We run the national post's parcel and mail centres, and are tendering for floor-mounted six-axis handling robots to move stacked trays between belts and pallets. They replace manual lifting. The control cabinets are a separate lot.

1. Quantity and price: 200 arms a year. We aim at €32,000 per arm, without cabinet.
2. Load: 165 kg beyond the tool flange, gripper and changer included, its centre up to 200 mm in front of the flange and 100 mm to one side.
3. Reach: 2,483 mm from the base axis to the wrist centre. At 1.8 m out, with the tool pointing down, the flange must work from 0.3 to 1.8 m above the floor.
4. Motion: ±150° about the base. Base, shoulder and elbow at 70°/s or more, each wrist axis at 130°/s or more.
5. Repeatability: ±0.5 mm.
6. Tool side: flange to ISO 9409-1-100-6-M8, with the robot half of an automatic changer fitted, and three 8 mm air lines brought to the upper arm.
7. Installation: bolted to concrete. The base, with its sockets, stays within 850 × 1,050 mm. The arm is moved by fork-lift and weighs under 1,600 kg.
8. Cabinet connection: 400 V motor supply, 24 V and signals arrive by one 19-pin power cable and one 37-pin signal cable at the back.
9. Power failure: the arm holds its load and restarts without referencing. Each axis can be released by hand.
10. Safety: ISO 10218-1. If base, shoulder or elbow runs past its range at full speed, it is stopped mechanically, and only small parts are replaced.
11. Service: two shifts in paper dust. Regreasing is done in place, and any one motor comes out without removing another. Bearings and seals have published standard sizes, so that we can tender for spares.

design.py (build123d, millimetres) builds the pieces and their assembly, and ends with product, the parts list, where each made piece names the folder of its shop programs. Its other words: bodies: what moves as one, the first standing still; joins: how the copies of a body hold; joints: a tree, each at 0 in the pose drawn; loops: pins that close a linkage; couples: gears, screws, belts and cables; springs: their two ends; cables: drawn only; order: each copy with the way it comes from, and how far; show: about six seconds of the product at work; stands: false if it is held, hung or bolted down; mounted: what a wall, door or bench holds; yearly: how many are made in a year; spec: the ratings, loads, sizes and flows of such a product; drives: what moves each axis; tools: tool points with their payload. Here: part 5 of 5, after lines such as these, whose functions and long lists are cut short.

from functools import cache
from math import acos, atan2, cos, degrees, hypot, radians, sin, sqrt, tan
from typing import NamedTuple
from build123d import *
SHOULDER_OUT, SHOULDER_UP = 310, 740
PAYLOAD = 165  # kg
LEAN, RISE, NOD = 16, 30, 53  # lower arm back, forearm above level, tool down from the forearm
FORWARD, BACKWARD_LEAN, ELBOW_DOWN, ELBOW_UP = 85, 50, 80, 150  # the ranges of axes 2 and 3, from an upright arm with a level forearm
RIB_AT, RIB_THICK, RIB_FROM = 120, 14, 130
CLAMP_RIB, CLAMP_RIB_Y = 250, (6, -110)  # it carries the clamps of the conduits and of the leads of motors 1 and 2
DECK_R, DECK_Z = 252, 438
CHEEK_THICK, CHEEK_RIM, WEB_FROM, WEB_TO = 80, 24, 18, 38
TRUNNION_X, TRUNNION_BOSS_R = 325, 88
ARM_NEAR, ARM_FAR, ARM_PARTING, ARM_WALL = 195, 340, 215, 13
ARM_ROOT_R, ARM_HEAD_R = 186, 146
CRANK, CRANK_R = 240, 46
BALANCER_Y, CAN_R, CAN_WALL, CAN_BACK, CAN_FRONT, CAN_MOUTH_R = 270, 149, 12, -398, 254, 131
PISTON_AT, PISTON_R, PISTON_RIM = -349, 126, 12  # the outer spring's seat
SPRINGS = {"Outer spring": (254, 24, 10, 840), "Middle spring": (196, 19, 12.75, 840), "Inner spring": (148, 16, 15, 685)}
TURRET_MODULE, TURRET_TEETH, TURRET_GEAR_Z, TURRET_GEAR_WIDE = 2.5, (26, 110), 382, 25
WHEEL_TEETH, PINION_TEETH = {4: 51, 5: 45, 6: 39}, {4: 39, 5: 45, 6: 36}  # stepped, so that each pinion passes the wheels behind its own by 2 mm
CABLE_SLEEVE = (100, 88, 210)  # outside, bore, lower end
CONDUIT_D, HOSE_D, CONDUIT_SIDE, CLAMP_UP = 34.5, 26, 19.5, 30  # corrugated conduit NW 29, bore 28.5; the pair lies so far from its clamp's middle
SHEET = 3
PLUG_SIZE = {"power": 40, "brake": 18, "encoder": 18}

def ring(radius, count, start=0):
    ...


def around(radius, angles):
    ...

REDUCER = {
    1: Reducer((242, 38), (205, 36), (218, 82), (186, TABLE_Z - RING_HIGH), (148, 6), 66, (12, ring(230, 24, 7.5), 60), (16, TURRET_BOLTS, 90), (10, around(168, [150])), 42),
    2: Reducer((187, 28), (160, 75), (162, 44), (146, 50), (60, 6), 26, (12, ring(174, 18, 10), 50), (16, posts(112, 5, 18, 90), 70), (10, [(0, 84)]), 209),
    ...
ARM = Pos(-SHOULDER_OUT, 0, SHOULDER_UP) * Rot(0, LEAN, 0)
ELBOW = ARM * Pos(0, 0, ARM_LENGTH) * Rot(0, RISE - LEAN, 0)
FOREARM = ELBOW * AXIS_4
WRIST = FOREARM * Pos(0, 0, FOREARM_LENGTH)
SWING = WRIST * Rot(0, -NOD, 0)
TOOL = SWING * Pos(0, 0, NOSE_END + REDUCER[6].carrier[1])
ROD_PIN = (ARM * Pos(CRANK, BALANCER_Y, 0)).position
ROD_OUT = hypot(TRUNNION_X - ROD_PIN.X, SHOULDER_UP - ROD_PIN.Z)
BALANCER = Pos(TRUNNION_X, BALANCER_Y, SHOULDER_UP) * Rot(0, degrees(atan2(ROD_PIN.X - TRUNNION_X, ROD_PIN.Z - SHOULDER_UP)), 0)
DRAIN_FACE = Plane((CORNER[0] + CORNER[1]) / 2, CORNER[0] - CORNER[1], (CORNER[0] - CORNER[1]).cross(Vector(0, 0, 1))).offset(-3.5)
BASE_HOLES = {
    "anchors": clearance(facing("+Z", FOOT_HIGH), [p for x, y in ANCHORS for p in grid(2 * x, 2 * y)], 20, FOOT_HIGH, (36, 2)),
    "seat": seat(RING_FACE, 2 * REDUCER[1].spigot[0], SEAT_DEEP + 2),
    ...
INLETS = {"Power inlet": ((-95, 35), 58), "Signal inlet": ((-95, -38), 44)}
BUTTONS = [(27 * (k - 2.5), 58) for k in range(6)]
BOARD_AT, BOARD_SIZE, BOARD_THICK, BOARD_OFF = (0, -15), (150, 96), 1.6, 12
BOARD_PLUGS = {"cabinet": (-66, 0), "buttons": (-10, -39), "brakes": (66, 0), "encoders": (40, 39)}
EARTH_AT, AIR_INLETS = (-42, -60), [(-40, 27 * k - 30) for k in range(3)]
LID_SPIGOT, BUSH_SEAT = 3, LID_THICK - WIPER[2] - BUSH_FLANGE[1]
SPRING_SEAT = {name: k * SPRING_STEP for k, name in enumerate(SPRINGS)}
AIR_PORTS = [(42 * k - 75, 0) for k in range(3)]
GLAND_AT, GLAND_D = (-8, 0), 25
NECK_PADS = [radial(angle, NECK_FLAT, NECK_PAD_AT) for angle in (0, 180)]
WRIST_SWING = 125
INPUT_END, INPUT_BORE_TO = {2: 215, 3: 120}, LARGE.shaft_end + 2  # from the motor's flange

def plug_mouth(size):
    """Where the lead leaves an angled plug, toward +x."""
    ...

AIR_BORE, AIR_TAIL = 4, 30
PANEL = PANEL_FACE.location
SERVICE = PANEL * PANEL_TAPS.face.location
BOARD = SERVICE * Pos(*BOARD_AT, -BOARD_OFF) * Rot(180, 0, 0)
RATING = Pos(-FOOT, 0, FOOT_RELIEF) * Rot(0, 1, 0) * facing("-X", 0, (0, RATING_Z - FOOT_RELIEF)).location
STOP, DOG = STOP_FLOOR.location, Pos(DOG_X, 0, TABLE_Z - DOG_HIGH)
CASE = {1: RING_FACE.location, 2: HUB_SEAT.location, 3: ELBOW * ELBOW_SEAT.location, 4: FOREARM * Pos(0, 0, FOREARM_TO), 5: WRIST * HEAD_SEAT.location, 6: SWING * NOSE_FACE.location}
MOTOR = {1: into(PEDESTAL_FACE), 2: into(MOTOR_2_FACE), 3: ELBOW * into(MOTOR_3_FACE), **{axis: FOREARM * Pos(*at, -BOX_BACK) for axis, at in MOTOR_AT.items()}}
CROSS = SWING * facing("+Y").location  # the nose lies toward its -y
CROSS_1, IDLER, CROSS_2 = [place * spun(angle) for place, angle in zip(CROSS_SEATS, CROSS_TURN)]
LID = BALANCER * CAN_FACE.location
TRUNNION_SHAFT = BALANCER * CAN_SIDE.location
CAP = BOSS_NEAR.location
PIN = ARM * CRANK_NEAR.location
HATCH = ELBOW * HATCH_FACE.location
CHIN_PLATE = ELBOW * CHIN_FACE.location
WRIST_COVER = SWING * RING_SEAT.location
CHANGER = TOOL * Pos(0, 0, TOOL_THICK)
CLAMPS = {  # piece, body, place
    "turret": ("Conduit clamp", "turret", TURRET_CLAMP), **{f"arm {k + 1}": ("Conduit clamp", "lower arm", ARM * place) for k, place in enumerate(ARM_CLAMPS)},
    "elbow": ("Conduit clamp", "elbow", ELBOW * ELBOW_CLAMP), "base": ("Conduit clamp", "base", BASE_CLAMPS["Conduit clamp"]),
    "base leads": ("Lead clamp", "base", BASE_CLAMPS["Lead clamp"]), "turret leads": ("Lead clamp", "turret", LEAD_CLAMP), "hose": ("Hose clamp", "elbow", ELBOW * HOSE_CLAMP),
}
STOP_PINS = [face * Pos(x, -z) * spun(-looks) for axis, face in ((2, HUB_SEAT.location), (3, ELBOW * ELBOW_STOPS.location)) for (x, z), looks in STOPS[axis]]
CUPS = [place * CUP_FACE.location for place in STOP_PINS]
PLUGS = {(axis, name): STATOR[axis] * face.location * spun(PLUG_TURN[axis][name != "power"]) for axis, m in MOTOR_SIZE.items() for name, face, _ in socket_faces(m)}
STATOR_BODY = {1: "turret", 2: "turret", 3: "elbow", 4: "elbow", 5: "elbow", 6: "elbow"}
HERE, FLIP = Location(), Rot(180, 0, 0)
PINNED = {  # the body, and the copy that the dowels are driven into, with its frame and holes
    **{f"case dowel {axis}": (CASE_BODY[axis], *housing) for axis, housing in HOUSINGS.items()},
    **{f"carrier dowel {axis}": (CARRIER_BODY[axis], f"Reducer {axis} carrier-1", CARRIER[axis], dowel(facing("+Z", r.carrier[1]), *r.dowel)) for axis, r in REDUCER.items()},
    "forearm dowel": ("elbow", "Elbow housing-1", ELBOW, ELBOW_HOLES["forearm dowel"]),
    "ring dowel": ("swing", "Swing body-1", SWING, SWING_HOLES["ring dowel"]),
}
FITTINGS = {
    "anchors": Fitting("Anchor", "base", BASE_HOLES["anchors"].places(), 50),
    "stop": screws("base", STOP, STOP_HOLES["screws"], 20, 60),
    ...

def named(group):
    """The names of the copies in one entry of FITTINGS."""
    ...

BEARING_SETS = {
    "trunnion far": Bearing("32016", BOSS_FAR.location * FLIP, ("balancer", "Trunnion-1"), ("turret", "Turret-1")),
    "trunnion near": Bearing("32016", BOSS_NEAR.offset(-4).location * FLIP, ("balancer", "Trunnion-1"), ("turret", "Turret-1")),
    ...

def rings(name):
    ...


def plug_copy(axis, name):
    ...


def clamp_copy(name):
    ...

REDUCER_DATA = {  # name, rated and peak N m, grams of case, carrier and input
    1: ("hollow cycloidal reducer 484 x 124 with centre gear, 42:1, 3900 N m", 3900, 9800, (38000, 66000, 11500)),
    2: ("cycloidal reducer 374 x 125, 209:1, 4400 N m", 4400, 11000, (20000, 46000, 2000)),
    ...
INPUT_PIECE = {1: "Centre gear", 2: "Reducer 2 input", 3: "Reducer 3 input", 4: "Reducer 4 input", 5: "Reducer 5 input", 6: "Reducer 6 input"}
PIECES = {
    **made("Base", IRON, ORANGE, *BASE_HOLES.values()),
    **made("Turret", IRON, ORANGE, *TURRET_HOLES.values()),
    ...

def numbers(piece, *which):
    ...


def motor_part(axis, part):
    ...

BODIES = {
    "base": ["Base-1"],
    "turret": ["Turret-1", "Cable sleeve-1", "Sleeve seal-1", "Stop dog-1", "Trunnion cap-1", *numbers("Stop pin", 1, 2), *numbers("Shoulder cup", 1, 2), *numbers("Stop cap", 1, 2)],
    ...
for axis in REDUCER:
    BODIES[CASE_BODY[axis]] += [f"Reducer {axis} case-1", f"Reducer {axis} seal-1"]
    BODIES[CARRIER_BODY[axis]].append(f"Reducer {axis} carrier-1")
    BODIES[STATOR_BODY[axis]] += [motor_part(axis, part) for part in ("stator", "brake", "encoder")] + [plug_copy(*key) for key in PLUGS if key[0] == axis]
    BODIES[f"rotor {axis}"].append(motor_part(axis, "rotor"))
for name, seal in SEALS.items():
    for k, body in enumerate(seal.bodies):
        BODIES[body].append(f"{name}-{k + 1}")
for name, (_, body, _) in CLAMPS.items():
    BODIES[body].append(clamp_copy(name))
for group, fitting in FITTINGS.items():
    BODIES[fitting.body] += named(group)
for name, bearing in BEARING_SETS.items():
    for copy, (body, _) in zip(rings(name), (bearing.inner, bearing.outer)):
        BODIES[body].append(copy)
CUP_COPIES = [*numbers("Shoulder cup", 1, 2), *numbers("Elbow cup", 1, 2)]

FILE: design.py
JOINS = [[a, b, "press"] for a, b in (
    ("Cable sleeve-1", "Turret-1"), ("Cross sleeve-1", "Wrist housing-1"), ("Cross sleeve-2", "Swing body-1"), ("Idler pin-1", "Swing body-1"), ("Rod pin-1", "Lower arm-1"), ("Tool dowel-1", "Tool flange-1"),
    ("Stop pin-1", "Turret-1"), ("Stop pin-2", "Turret-1"), ("Stop pin-3", "Elbow housing-1"), ("Stop pin-4", "Elbow housing-1"), ("Rod bush-1", "Balancer lid-1"), ("Rod bush-2", "Balancer lid-1"),
    ("Rod wiper-1", "Balancer lid-1"), ("Sump seal-1", "Base-1"), ("Middle guide-1", "Outer shaft-1"), ("Inner guide-1", "Middle shaft-1"), *zip(numbers("Stop cap", 1, 2, 3, 4), CUP_COPIES),
    ("Neck cartridge-1", "Wrist housing-1"), ("Lip seal-1", "Forearm-1"), ("Wheel 6-1", "Inner shaft-1"), ("Mitre pinion-1", "Bevel sleeve-1"), ("Mitre wheel-1", "Reducer 5 input-1"),
    *zip(numbers("Small mitre", 1, 2, 3, 4), ("Bevel spindle-1", "Cross shaft-1", "Cross shaft-2", "Reducer 6 input-1")), *zip(numbers("Cross gear", 1, 2), numbers("Cross shaft", 1, 2)),
    *[(copy, host) for name, (_, host, *_) in PINNED.items() for copy in named(name)],
    *[(copy, seat_copy) for name, b in BEARING_SETS.items() for copy, (_, seat_copy) in zip(rings(name), (b.inner, b.outer)) if seat_copy])]
JOINS += [["Circlip 95-1", "Forearm-1", "snap"], ["Circlip 52-1", "Outer shaft-1", "snap"], ["Circlip 32-1", "Middle shaft-1", "snap"]]
JOINS += [["Rating plate-1", "Base-1", "glue"], *[[copy, "Wrist housing-1", "glue"] for copy in numbers("Wrist buffer", 1, 2)]]


def way(place, x=0, y=0, z=1):
    """A direction of a frame."""
    return tuple(round(v, 6) for v in (place * Pos(x, y, z)).position - place.position)


def spot(place, x=0, y=0, z=0):
    return tuple(round(v, 3) for v in (place * Pos(x, y, z)).position)


def hinge(name, on, moves, place, limits=None, axis=(0, 0, 1)):
    return {"name": name, "type": "hinge", "on": on, "moves": moves, "at": spot(place), "axis": way(place, *axis), **({"range": limits} if limits else {})}


ACROSS = (0, 1, 0)
# Buffers meet just past the ends of the ranges of axes 1, 2, 3 and 5. Axis 2's front cup is fully folded at 97 degrees, 2 before the inner spring is solid.
JOINTS = [
    hinge("axis 1", "base", "turret", CASE[1], [-165, 165]),
    hinge("axis 2", "turret", "lower arm", CASE[2], [-FORWARD - LEAN, BACKWARD_LEAN - LEAN]),
    hinge("axis 3", "lower arm", "elbow", CASE[3], [-ELBOW_DOWN - (RISE - LEAN), ELBOW_UP - (RISE - LEAN)]),
    hinge("axis 4", "elbow", "wrist", CASE[4], [-360, 360]),
    hinge("axis 5", "wrist", "swing", WRIST, [NOD - WRIST_SWING, NOD + WRIST_SWING], ACROSS),
    hinge("axis 6", "swing", "flange", CASE[6], [-360, 360]),
    hinge("balancer", "turret", "balancer", BALANCER * Pos(0, CHEEK_THICK / 2 - BALANCER_Y, 0), None, ACROSS),
    {"name": "piston", "type": "slide", "on": "balancer", "moves": "piston", "at": spot(LID), "axis": way(LID), "range": [TRUNNION_X + SHOULDER_OUT - CRANK - ROD_OUT - 1, 252]},
    hinge("centre gear", "turret", "centre gear", CASE[1] * Pos(0, 0, 18)),
    *[hinge(f"rotor {axis}", STATOR_BODY[axis], f"rotor {axis}", MOTOR[axis]) for axis in MOTOR],
    hinge("shaft 4", "elbow", "shaft 4", BEARING_SETS["outer"].place),
    hinge("shaft 5", "elbow", "shaft 5", BEARING_SETS["neck back"].place),  # it runs in the wrist's neck and in the outer shaft, which turn on the same axis
    hinge("input 5", "wrist", "input 5", CASE[5]),
    hinge("shaft 6", "elbow", "shaft 6", BEARING_SETS["inner back"].place),  # it runs in the middle shaft
    hinge("cross shaft 1", "swing", "cross shaft 1", BEARING_SETS["cross 1 in"].place),  # it runs in the wrist housing, on axis 5
    hinge("idler", "swing", "idler", BEARING_SETS["idler"].place),
    hinge("cross shaft 2", "swing", "cross shaft 2", BEARING_SETS["cross 2 in"].place),
    hinge("input 6", "swing", "input 6", CASE[6]),
]


def couple(follows, drive, ratio, between, **more):
    return {"follows": follows, "drive": drive, "ratio": ratio, "between": between, **more}


def geared(follows, axis, sense):
    return couple(follows, f"axis {axis}", sense * REDUCER[axis].ratio, [f"{INPUT_PIECE[axis]}-1", f"Reducer {axis} carrier-1"], unit=True)


# The wrist is a differential: the middle shaft turns by axis 4's angle besides, and the inner shaft by those of axes 4 and 5.
COUPLES = [
    geared("centre gear", 1, 1), couple("rotor 1", "centre gear", TURRET_TEETH[1] / TURRET_TEETH[0], ["Turret pinion-1", "Centre gear-1"]),
    geared("rotor 2", 2, 1), geared("rotor 3", 3, -1),
    geared("shaft 4", 4, 1), geared("input 5", 5, -1), geared("input 6", 6, 1),
    *[couple(f"rotor {axis}", f"shaft {axis}", -WHEEL_TEETH[axis] / teeth, [f"Pinion {axis}-1", f"Wheel {axis}-1"]) for axis, teeth in PINION_TEETH.items()],
    couple("shaft 5", "input 5", 1, ["Mitre pinion-1", "Mitre wheel-1"]),
    couple("cross shaft 2", "input 6", -1, ["Small mitre-3", "Small mitre-4"]),
    couple("idler", "cross shaft 2", -1, ["Idler gear-1", "Cross gear-2"]),
    couple("cross shaft 1", "idler", -1, ["Cross gear-1", "Idler gear-1"]),
    couple("shaft 6", "cross shaft 1", 1, ["Small mitre-1", "Small mitre-2"]),
]
SPEED = {1: 100, 2: 80, 3: 110, 4: 150, 5: 150, 6: 210}

DRIVES = [{"joint": f"axis {axis}", "by": [motor_part(axis, "stator"), motor_part(axis, "rotor")], "rated": rated, "peak": peak, "speed": SPEED[axis], "brake": True, **({"with": f"axis {axis - 1}"} if axis > 4 else {})}
          for axis, (_, rated, peak, _) in REDUCER_DATA.items()]  # motor 6 turns with axis 4 too


def put(copies, place=HERE, travel=100, side=(0, 0, 1)):
    """A step: the copies come from that side of a frame."""
    return {"put": [copies] if isinstance(copies, str) else copies, "from": way(place, *side), "travel": travel}


def first(*copies):
    return {"put": list(copies)}


def fit(*groups):
    return [put(named(g), FITTINGS[g].places[0], FITTINGS[g].travel, (1, 0, 0) if " key " in g else (0, 0, 1)) for g in groups]


def fit_singly(group):
    return [put(copy, place, FITTINGS[group].travel) for copy, place in zip(named(group), FITTINGS[group].places)]


def greased(*names):
    return fit(*[f"{name} {kind}" for name in names for kind in ("nipple", "plug")])


def clamped(*names):
    return [step for name in names for step in (put(clamp_copy(name), CLAMPS[name][2], 20), *fit(f"{name} clamp"))]


def held(name):
    return fit(f"{name} washer", f"{name} screw")


def unit(name, steps, place, travel, side=(0, 0, 1)):
    """Built on the bench, then put on as one."""
    return [{"group": name, "steps": steps}, put(f"@{name}", place, travel, side)]


def stretched(copy):
    return {"put": [copy], "in_place": "opened"}


BACK = (0, 0, -1)


def reducer_steps(axis, travel, *more):
    parts = [f"Reducer {axis} case-1", f"Reducer {axis} carrier-1"] + [f"{INPUT_PIECE[axis]}-1"] * (axis not in INPUT_END)
    return fit(f"case dowel {axis}") + unit(f"reducer {axis}", [first(*parts), stretched(f"Reducer {axis} seal-1"), *more], CASE[axis], travel) + fit(f"case {axis}", f"carrier dowel {axis}")


def motor_steps(axis):
    pinion = {1: "Turret pinion-1", 2: "Reducer 2 input-1", 3: "Reducer 3 input-1"}.get(axis, f"Pinion {axis}-1")
    put_on = unit("pinion 1", [first(pinion), *fit("pinion ring"), put(rings("pinion"), MOTOR[1], 120, BACK)], MOTOR[1], 90) if axis == 1 else [put(pinion, MOTOR[axis], 90)]
    hold = fit(f"input {axis} screw") if axis in INPUT_END else held(f"pinion {axis}")
    steps = [first(*[motor_part(axis, part) for part in ("stator", "rotor", "brake", "encoder")]), *fit(f"brake {axis}", *[f"ties {axis}"] * (axis < 4)), stretched(motor_part(axis, "seal")), *put_on, *hold]
    return unit(f"motor {axis}", steps, MOTOR[axis], 230 if axis < 3 else 140, BACK) + fit(f"motor {axis}") + [put(plug_copy(*key), place, 20) for key, place in PLUGS.items() if key[0] == axis]


def stop_steps(*which):
    return [step for k in which for step in unit(f"stop {k}", [first(f"Stop pin-{k}"), put(CUP_COPIES[k - 1], CUPS[k - 1], 25), *fit(f"cup {k}"), put(f"Stop cap-{k}", CUPS[k - 1], 15)], STOP_PINS[k - 1], 80)]


def cross_steps(k, place, mitre):
    steps = [first(f"Cross sleeve-{k}"), put(rings(f"cross {k} in"), place, 20, BACK), put(f"Cross shaft-{k}", place, 70), put(rings(f"cross {k} out"), place, 35),
             *fit(f"cross shaft {k} shim", f"Cross shaft {k} key 1"), put(mitre, place, 25, BACK), *held(f"cross shaft {k} mitre")]
    return unit(f"cross shaft {k}", steps, place, 110)


def cross_gear_steps(k, place):
    return [*fit(f"Cross shaft {k} key 2"), put(f"Cross gear-{k}", place, 35), *held(f"cross shaft {k} gear")]


PANEL_STEPS = [
    first("Connector plate-1"), put(["Power inlet-1", "Signal inlet-1", *numbers("Air coupling", 4, 5, 6)], PANEL, 35), *fit("earth"),
    put(["Power inlet nut-1", "Signal inlet nut-1", "Earth nut-1", *numbers("Air nut", 4, 5, 6)], PANEL, 35, BACK),
]
SERVICE_STEPS = [
    first("Service cover-1"), put(numbers("Brake button", *range(1, 7)), PANEL, 35), put([*numbers("Button nut", *range(1, 7)), *numbers("Board spacer", 1, 2, 3, 4)], PANEL, 35, BACK),
    *fit("spacers"), put("Backup board-1", BOARD, 30), *fit("board"),
]
NECK_STEPS = [
    first("Neck cartridge-1"), put(rings("neck back"), WRIST, 60, BACK), put(rings("neck front"), WRIST, 25), put("Bevel sleeve-1", WRIST, 245, BACK), *fit("shaft 5 shim", "Bevel sleeve key 1"), put("Mitre pinion-1", WRIST, 40), *fit("mitre set screw"),
    put(rings("spindle front"), WRIST, 20), put("Bevel spindle-1", WRIST, 260, BACK), put(rings("spindle back"), WRIST, 50, BACK), *fit("shaft 6 shim", "Bevel spindle key 1"), put("Small mitre-1", WRIST, 25), *held("shaft 6 mitre"),
]
WRIST_STEPS = [
    first("Wrist housing-1"), *greased("wrist"), *fit("neck plug"), *[put(f"Wrist buffer-{k + 1}", WRIST * face.location, 15) for k, face in enumerate(NECK_PADS)], *unit("neck", NECK_STEPS, WRIST, 240, BACK), stretched("Neck seal-1"), put("Swing body-1", SWING, 260),
    *cross_steps(1, CROSS_1, "Small mitre-2"), put(rings("fork"), CROSS, 45), *cross_gear_steps(1, CROSS_1),
    *cross_steps(2, CROSS_2, "Small mitre-3"), *cross_gear_steps(2, CROSS_2),
    put("Idler pin-1", CROSS, 45), *unit("idler", [first("Idler gear-1"), put(rings("idler"), CROSS, 20)], CROSS, 35), *held("idler"), put("Gear cover-1", CROSS, 15), *fit("gear cover"), *greased("gears", "nose"),
    *reducer_steps(5, 110, *fit("input 5 shim", "input 5 key 1"), put("Mitre wheel-1", CASE[5], 30, BACK), *held("mitre 5")), stretched("Wrist cover seal-1"), *fit("ring dowel"), put("Wrist cover-1", WRIST_COVER, 20), *fit("carrier 5", "ring", "cover nipple"),
    *reducer_steps(6, 70, *fit("input 6 shim", "input 6 key 1"), put("Small mitre-4", CASE[6], 25, BACK), *held("input 6 mitre")), stretched("Flange seal-1"), put("Tool flange-1", TOOL, 15), *fit("carrier 6", "flange plug"), put("Tool dowel-1", TOOL, 20),
]
FOREARM_STEPS = [
    first("Forearm-1"), stretched("Forearm seal-1"), *fit("posts"), *greased("forearm"), put("Lip seal-1", FOREARM, 55), *reducer_steps(4, 65),
    *unit("outer shaft", [first("Outer shaft-1"), put("Middle guide-1", FOREARM, 20), *fit("Outer shaft key 2", "outer ring")], FOREARM, 630, BACK), put(rings("outer"), FOREARM, 75, BACK), put("Circlip 95-1", FOREARM, 55, BACK),
    *fit("Outer shaft key 1"), put("Wheel 4-1", FOREARM, 55, BACK), *fit("wheel 4 set screw"),
    *unit("middle shaft", [first("Middle shaft-1"), put("Inner guide-1", FOREARM, 20), put(rings("middle back"), FOREARM, 50, BACK)], FOREARM, 710, BACK), put("Circlip 52-1", FOREARM, 45, BACK),
    *fit("Middle shaft key 1"), put("Wheel 5-1", FOREARM, 45, BACK), *fit("wheel 5 set screw"),
    *unit("inner shaft", [first("Inner shaft-1"), put(rings("inner back"), FOREARM, 40, BACK)], FOREARM, 740, BACK), put("Circlip 32-1", FOREARM, 30, BACK),
    *fit("Inner shaft key 1"), put("Wheel 6-1", FOREARM, 30, BACK), *held("wheel 6"),
]
BALANCER_STEPS = [  # a press holds the springs while the nut goes on, and a spacer under the rod end until it is on its pin
    first("Balancer lid-1"), put("Rod bush-1", LID, 60), put("Rod wiper-1", LID, 15), put("Rod bush-2", LID, 50, BACK), put("Piston rod-1", LID, 320, BACK), put(["Rod end-1", "Rod end ball-1"], LID, 45),
    *[put(f"{name}-1", LID, 650, BACK) for name in reversed(SPRINGS)], put("Piston-1", LID, 75, BACK), put("Piston nut-1", LID, 40, BACK),
    put("Balancer can-1", LID, 650, BACK), *fit("lid"), put("Round cover-3", LID, 15, BACK), *fit("cover 3"), put("Trunnion-1", TRUNNION_SHAFT, 20), *fit("trunnion"),
]
ORDER = [
    *unit("base", [first("Base-1"), *clamped("base", "base leads"), *fit("base earth"), put("Sump seal-1", HERE, 110), put("Drain plug-1", DRAIN_FACE.location, 20)], HERE, 50), *fit("anchors"), put("Rating plate-1", RATING, 10), put("Stop block-1", STOP, 20), *fit("stop"),
    put("Turret buffer-1", STOP, 20, (0, -1, 0)), put("Turret buffer-2", STOP, 20, ACROSS), *unit("connector plate", PANEL_STEPS, PANEL, 60), *fit("panel"), *unit("service cover", SERVICE_STEPS, PANEL, 60), *fit("service"),
    *reducer_steps(1, 60, stretched("Sleeve seal-1")), stretched("Turret seal-1"),
    *unit("turret", [first("Turret-1"), put("Cable sleeve-1", HERE, 90, BACK), put("Stop dog-1", HERE, 30, BACK), *fit("dog"), *greased("table", "hub"), *clamped("turret leads")], HERE, 200), *fit("carrier 1"),
    *motor_steps(1), *clamped("turret"), *reducer_steps(2, 90), *stop_steps(1, 2), stretched("Root seal-1"),
    *unit("lower arm", [first("Lower arm-1"), put("Rod pin-1", PIN, 165), *fit("root plug", "head plug")], CASE[2], 60), *fit("carrier 2"), *motor_steps(2),
    put(numbers("Round cover", 1, 2), CASE[2], 20), *fit("cover 1", "cover 2"), *clamped("arm 1", "arm 2"),
    *unit("elbow", [first("Elbow housing-1"), *reducer_steps(3, 110), stretched("Head seal-1"), *stop_steps(3, 4), *greased("elbow", "gearbox")], CASE[3], 60, BACK), *fit("carrier 3"), *motor_steps(3),
    *fit("forearm dowel"), *unit("forearm", FOREARM_STEPS, FOREARM, 160), *fit_singly("forearm"),
    *unit("wrist", WRIST_STEPS, FOREARM, 50), *fit_singly("carrier 4"), *motor_steps(4), *motor_steps(5), *motor_steps(6),  # until the motors are on, the shafts turn freely to find their splines
    *unit("chin plate", [first("Chin plate-1"), put(numbers("Air coupling", 1, 2, 3), CHIN_PLATE, 35), put(numbers("Air nut", 1, 2, 3), CHIN_PLATE, 35, BACK)], CHIN_PLATE, 35), *fit("chin plate"),
    *unit("elbow plate", [first("Elbow plate-1"), put("Hose gland-1", HATCH, 20), put("Gland nut-1", HATCH, 20, BACK)], HATCH, 25), *fit("hatch"), *clamped("elbow", "hose"),
    put(rings("trunnion far"), CASE[2], 40), *unit("balancer", BALANCER_STEPS, CASE[2], 150), put("Trunnion spacer-1", CAP, 80), put(rings("trunnion near"), CAP, 55),
    put("Trunnion nut-1", CAP, 25), put("Trunnion cap-1", CAP, 30), *fit("cap", "cap nipple"), *held("rod pin"),
    put("Tool changer-1", TOOL, 20), *fit("changer"),
]


def along(body, frame, *points):
    """Points of a cable on a body; three more sizes give its direction there."""
    return [(body, Vector(spot(frame, *p[:3])), Vector(way(frame, *p[3:])) if len(p) > 3 else None) for p in points]


def cable(d, finish, *runs):
    stops = [stop for run in runs for stop in run]
    through = []
    for k, (body, at, heading) in enumerate(stops):
        if heading is None:
            heading = (at - stops[k - 1][1]).normalized() + (stops[k + 1][1] - at).normalized()
        through.append([body, [round(v, 1) for v in at], [round(v, 3) for v in heading.normalized()]])
    return {"d": d, "finish": finish, "through": through}


def to_plug(axis, name):
    return along(STATOR_BODY[axis], PLUGS[axis, name], (*plug_mouth(PLUG_SIZE[name]), -1, 0, 0))


def at_inlet(name, u=0, v=0, sense=-1):
    (x, y), _ = INLETS[name]
    return along("base", PANEL, (x + u, y + v, SHEET - 24, 0, 0, sense))


def at_board(name, u=0, sense=1):
    x, y = BOARD_PLUGS[name]
    return along("base", BOARD, (x + u * (abs(x) < 50), y + u * (abs(x) > 50), 12, 0, 0, sense))


def in_base(*points):
    return along("base", HERE, *points)


def on_turret(*points):
    return along("turret", HERE, *points)


def at_clamp(name, aside, at, sense, up=0):
    """On the line of a clamp's eye."""
    return along(*CLAMPS[name][1:], (aside, at, CLAMP_UP + up, 0, sense, 0))


def in_clamp(name, aside, sense=1):
    return at_clamp(name, aside, -MOUTH * sense, sense) + at_clamp(name, aside, MOUTH * sense, sense)


def lane(axis, lead):
    """A lead's conduit (side 1 for power, -1 for signals and air, 0 for motors 1 and 2), and its place in it."""
    side, radius, angle = LANES[axis, lead]
    return side, *around(radius, [angle])[0]


def to_conduit(*lead):
    side, u, v = lane(*lead)
    return at_clamp("base" if side else "base leads", side * CONDUIT_SIDE + u, MOUTH, -1, v)


def bight(*lead):
    """A service loop: across the cable box and back, to the lead's conduit."""
    side, u, v = lane(*lead)
    out, back, far, high, low = BIGHTS[side]
    half = (out - back) / 2
    return in_base((out + u, BIGHT_FROM, high - v, 0, 1, 0), (out + u, far - half, high - v, 0, 1, 0), (out - half, far + u, high - v, -1, 0, 0), (back - u, far - half, low - v, 0, -1, (low - high) / half / 2)) + to_conduit(*lead)


def from_conduit(lead, *points):
    """Out of a conduit's upper mouth, and on over the elbow or the turret."""
    side, u, v = lane(*lead)
    return at_clamp("elbow", side * CONDUIT_SIDE + u, -MOUTH, -1, v) + along("elbow", ELBOW, *points) if side else at_clamp("turret leads", u, MOUTH, 1, v) + on_turret(*points)


def lead_d(axis, lead):
    return {"power": 12 if axis < 4 else 10, "brake": 6}.get(lead, 8)


def motor_lead(axis, lead, *points):
    return cable(lead_d(axis, lead), AMBER if lead == "encoder" else BLACK, from_conduit((axis, lead), *points), to_plug(axis, lead))


def rise(x, y):
    """Up the cable sleeve."""
    return on_turret((x, y, CABLE_SLEEVE[2] + 10, 0, 0, 1), (x, y, DECK_Z - 20, 0, 0, 1))


def conduit(side):
    """Up through axis 1, round the turret's leg and the shoulder, up the lower arm and over to the elbow."""
    s = side * CONDUIT_SIDE
    loop = [(x, LOOP_Y, z) for x, z in around(ARM_ROOT_R + 8 - s, (221, 196, 158))]
    return cable(CONDUIT_D, BLACK, in_clamp("base", s, -1), in_base((140, s + CLAMP_RIB_Y[0], RIB_FROM - CLAMP_UP, -1, 0, 0)),
                 rise(11, side * 18.5), on_turret((32, s - 12, 496 - s / 2), (94, s / 2 - 37, 553 - s), (173, -54, 570 - s), (302, -39, 546 - s), (362 + s / 2, 60, 508 - s), (306 + s / 2, 170 + s, 482 - s / 3)),
                 in_clamp("turret", s), on_turret((-160, 228 + s, 470 + s / 2), (-275, 335, 508 + s)), along("lower arm", ARM, (-38, LOOP_Y, s - 182), *loop, (s - 160, LOOP_Y, 200)), in_clamp("arm 1", s, -1), in_clamp("arm 2", s, -1),
                 along("lower arm", ARM, (s - 96, LOOP_Y, 930), (s - 104, LOOP_Y, 1040)), along("elbow", ELBOW, (s - 122, LOOP_Y, 100), (s - 134, 345, 255), (s - 140, 265, 368)),
                 at_clamp("elbow", s, 80, -1), at_clamp("elbow", s, -MOUTH, -1))


BLACK, AMBER, BLUE, EARTH = "black rubber", "#ff7a2a rubber", "#2a6fd0 plastic", "#b8c420 rubber"
LOOP_Y, MOUTH = ARM_FAR + CLAMP_UP, 22  # a conduit ends this far past its clamp's middle
AIR = [(k, "air") for k in range(len(AIR_PORTS))]
LANES = {  # side, radius, angle; the leads fill 55 to 60% of a conduit
    (1, "power"): (0, 7.8, 40), (2, "power"): (0, 7.8, 153), (2, "encoder"): (0, 9.8, 229), (1, "encoder"): (0, 9.8, 324), (2, "brake"): (0, 10.3, 276), (1, "brake"): (0, 3.2, 276),
    (3, "power"): (1, 7.8, 210), (6, "power"): (1, 8.8, 302), (5, "power"): (1, 8.8, 18), (4, "power"): (1, 8.8, 95), (3, "brake"): (1, 10.8, 148),
    (6, "encoder"): (-1, 9, 0), (5, "encoder"): (-1, 9, 60), (4, "encoder"): (-1, 9, 120), (3, "encoder"): (-1, 0, 0), **{tube: (-1, 9, 180 + 60 * k) for k, tube in enumerate(AIR)},
}
TUBES = ring(5, len(AIR), 180)  # in the hose
BIGHTS, BIGHT_FROM = {1: (460, 340, 170, 185, 165), -1: (440, 330, 140, 135, 85), 0: (455, 340, 70, 30, 40)}, 5  # x out and back, y at the turn, z out and back

# Supply, all from the cabinet, which holds the fuses, the six drives and the two-channel stop circuit that cuts them and drops the brakes:
# - 400 V motor power, 3 phases each and an earth, through the power inlet's 19 pins: motors 1 to 3 take 12 A, 36 A at the peak (4 x 4 mm2),
#   motors 4 to 6 take 6 A, 18 A at the peak (4 x 1.5 mm2, with a pair for the brake). The earth has a stud on the connector plate and a screw
#   in the base; turret and elbow are earthed through their motors' earth cores and bare flanges.
# - 24 V, 5 A, through 8 pins of the signal inlet to the backup board: the cabinet's six brake contacts reach the brakes over its diodes
#   (0.9 A for 1 to 3, 0.6 A for 4 to 6), and each of the six buttons lifts one brake by hand. A 33 V suppressor at each coil
#   quenches its current, so that the brake closes in 0.05 s.
# - 5 V, 1 A, and the data pairs of the six encoders and winding thermistors, through 26 pins of the signal inlet on the amber leads, and 3 for screens;
#   the board's 3.6 V cell keeps the turn counts while the cabinet is off.
# All leads and three air tubes for the tool cross the joints in three conduits, clamped on both sides of each joint, with a rubber star
# in each mouth that grips them. In the base each lies in a loop of some 250 mm, so that the connector plate is wired outside and then put on,
# and the board's leads in loops that let the service cover out by 150. Inside the conduits they are not drawn
CABLES = [
    conduit(1), conduit(-1),
    cable(CONDUIT_D, BLACK, in_clamp("base leads", 0, -1), in_base((120, -98, 100), (10, -40, 128)), rise(-22, 0), in_clamp("turret leads", 0)),
    # in the base
    *[cable(lead_d(axis, "power"), BLACK, at_inlet("Power inlet", *at), in_base((455, at[0] - 90, at[1] + 120)) * (axis < 3), bight(axis, "power")) for axis, at in zip((1, 3, 2, 4, 5, 6), ring(15, 6, 180))],
    *[cable(8, AMBER, at_inlet("Signal inlet", *at), bight(axis, "encoder")) for axis, at in zip((2, 1, 4, 5, 6, 3), ring(9, 6, 180))],
    cable(6, BLACK, at_board("brakes", 15), in_base((445, 180, 100), (450, 140, 30)), bight(1, "brake")[2:]),
    cable(6, BLACK, at_board("brakes", 7), in_base((440, 165, 125), (430, 90, 60)), bight(2, "brake")[2:]),
    cable(6, BLACK, at_board("brakes", -1), in_base((460, 75, 145)), bight(3, "brake")[2:]),
    cable(8, BLACK, at_board("brakes", -12), in_base((420, 115, 160), (400, 65, 155), (375, -35, 185), (470, -80, 180)), at_inlet("Power inlet", 0, 0, 1)),  # to the brake pairs in the leads of motors 4 to 6
    cable(8, BLACK, at_inlet("Signal inlet", 0, 17), in_base((455, -115, 115), (415, -75, 130), (455, -10, 105)), at_board("cabinet", 0, -1)),
    cable(4, AMBER, at_board("encoders"), in_base((485, 115, 45), (480, 60, 15), (480, -60, 15), (480, -105, 55)), at_inlet("Signal inlet", 0, -16, 1)),
    cable(5, EARTH, at_inlet("Power inlet", 0, -24), in_base((495, -65, 118)), along("base", PANEL, (*EARTH_AT, -13, 0, 0, 1))),
    cable(5, EARTH, at_inlet("Power inlet", 0, 24), in_base((440, -170, 215), (340, -170, 225), (330, 0, 225), (315, 95, 190)), along("base", BASE_HOLES["earth"].face.location, (0, 0, 6, 0, 0, -1))),
    *[cable(3, BLACK, along("base", SERVICE, (*at, SHEET - 18, 0, 0, -1), ((at[0] + BOARD_AT[0] + BOARD_PLUGS["buttons"][0] + 4 * k - 10) / 2, at[1] - 16, -55)), at_board("buttons", 4 * k - 10, -1)) for k, at in enumerate(BUTTONS)],
    *[cable(8, BLUE, along("base", PANEL, (*at, SHEET - AIR_TAIL, 0, 0, -1)), bight(*tube)) for tube, at in zip(AIR, AIR_INLETS)],
    # on the turret
    motor_lead(1, "power", (28, -42, 702), (95, -60, 655), (130, -92, 622), (182, -150, 645)),
    motor_lead(1, "brake", (28, -32, 714), (104, -54, 668), (140, -110, 640), (165, -200, 668), (130, -232, 745), (122, -230, 805)),
    motor_lead(1, "encoder", (32, -22, 702), (100, -42, 650), (128, -108, 606), (155, -215, 650), (110, -244, 750), (98, -240, 835)),
    motor_lead(2, "power", (-74, -42, 700), (-116, -75, 655), (-118, -130, 595), (-118, -205, 572), (-120, -275, 600)),
    motor_lead(2, "brake", (-76, -22, 716), (-134, -62, 672), (-136, -135, 598), (-140, -220, 580), (-180, -315, 630)),
    motor_lead(2, "encoder", (-76, -26, 700), (-104, -58, 650), (-104, -125, 585), (-106, -240, 562), (-200, -335, 635)),
    # over the elbow
    cable(HOSE_D, BLACK, at_clamp("hose", 0, MOUTH - 6, -1), at_clamp("hose", 0, -MOUTH, -1), along("elbow", ELBOW, (-140, -180, 372), (-142, -228, 255), (-156, -238, 133, 0, 0, -1)), along("elbow", HATCH, (*GLAND_AT, SHEET + 20, 0, 0, -1))),
    *[cable(8, BLUE, from_conduit(tube), at_clamp("hose", u, MOUTH - 6, -1, v)) for tube, (u, v) in zip(AIR, TUBES)],
    *[cable(8, BLUE, along("elbow", HATCH, (GLAND_AT[0] - u, v, -9, 0, 0, -1)), along("elbow", CHIN_PLATE, (x - 26, y - 8, -AIR_TAIL - 24), (x, y, SHEET - AIR_TAIL, 0, 0, 1))) for (u, v), (x, y) in zip(TUBES, AIR_PORTS)],
    motor_lead(3, "power", (-112, -72, 406), (-58, -142, 386), (35, -150, 300), (105, -165, 250), (150, -200, 190), (182, -222, 120)),
    motor_lead(3, "brake", (-124, -80, 410), (-66, -150, 370), (15, -175, 290), (52, -228, 210), (100, -250, 105)),
    motor_lead(3, "encoder", (-140, -36, 424), (-120, -92, 424), (-60, -148, 402), (22, -185, 305), (58, -244, 228), (76, -272, 100)),
    motor_lead(4, "power", (-104, -66, 420), (-45, -132, 398), (25, -160, 340), (78, -208, 305)),
    motor_lead(4, "encoder", (-146, -36, 438), (-116, -90, 436), (-50, -140, 412), (42, -164, 312), (135, -150, 292), (195, -134, 255)),
    motor_lead(5, "power", (-88, -48, 420), (-28, -62, 452)),
    motor_lead(5, "encoder", (-134, -36, 438), (-100, -88, 438), (-44, -118, 412), (70, -136, 372), (168, -128, 376)),
    motor_lead(6, "power", (-98, -34, 404), (-58, -34, 410), (-38, 4, 420), (-28, 44, 428)),
    motor_lead(6, "encoder", (-132, -22, 432), (-88, -26, 440), (-50, 10, 442), (55, 135, 395), (150, 163, 353), (194, 138, 335)),
]

product = {
    "name": "Six-axis handling robot, 165 kg",
    "yearly": 200,
    "pieces": PIECES,
    "bodies": BODIES,
    "joins": JOINS,
    "joints": JOINTS,
    "loops": [{"between": ["piston", "lower arm"], "at": tuple(ROD_PIN), "axis": ACROSS}],
    "couples": COUPLES,
    "drives": DRIVES,
    "springs": [{"copy": f"{name}-1", "from": ["balancer", spot(LID, z=-LID_SPIGOT - high)], "to": ["piston", spot(BALANCER, z=PISTON_AT + high)]} for name, high in SPRING_SEAT.items()],
    "tools": [{"on": "Tool flange-1", "at": spot(CHANGER), "payload_kg": PAYLOAD}],
    "cables": CABLES,
    "order": ORDER,
    "show": [
        {"move": {"axis 1": -60, "axis 2": -52, "axis 3": -12, "axis 5": -6}, "seconds": 1.3},
        {"move": {"axis 2": -8, "axis 3": -10, "axis 5": -52, "axis 6": 90}, "seconds": 1.0},
        {"move": {"axis 1": 30, "axis 3": 15, "axis 4": 120, "axis 5": 70}, "seconds": 1.2},
        {"move": {"axis 1": 110, "axis 2": -56, "axis 3": 0, "axis 4": 0, "axis 5": -14, "axis 6": -90}, "seconds": 1.3},
        {"move": {"axis 1": 0, "axis 2": 0, "axis 3": 0, "axis 5": 0, "axis 6": 0}, "seconds": 1.4},
    ],
    "stands": False,
    "mounted": ["Base-1", *named("anchors")],
    "spec": {"grams": 1250000, "volts": 400, "mates": [["Tool flange-1", "PCD 100"]], "loads": [{"on": "Tool flange-1", "newtons": round(9.81 * PAYLOAD), "way": (0, 0, -1), "at": spot(CHANGER)}]},
}
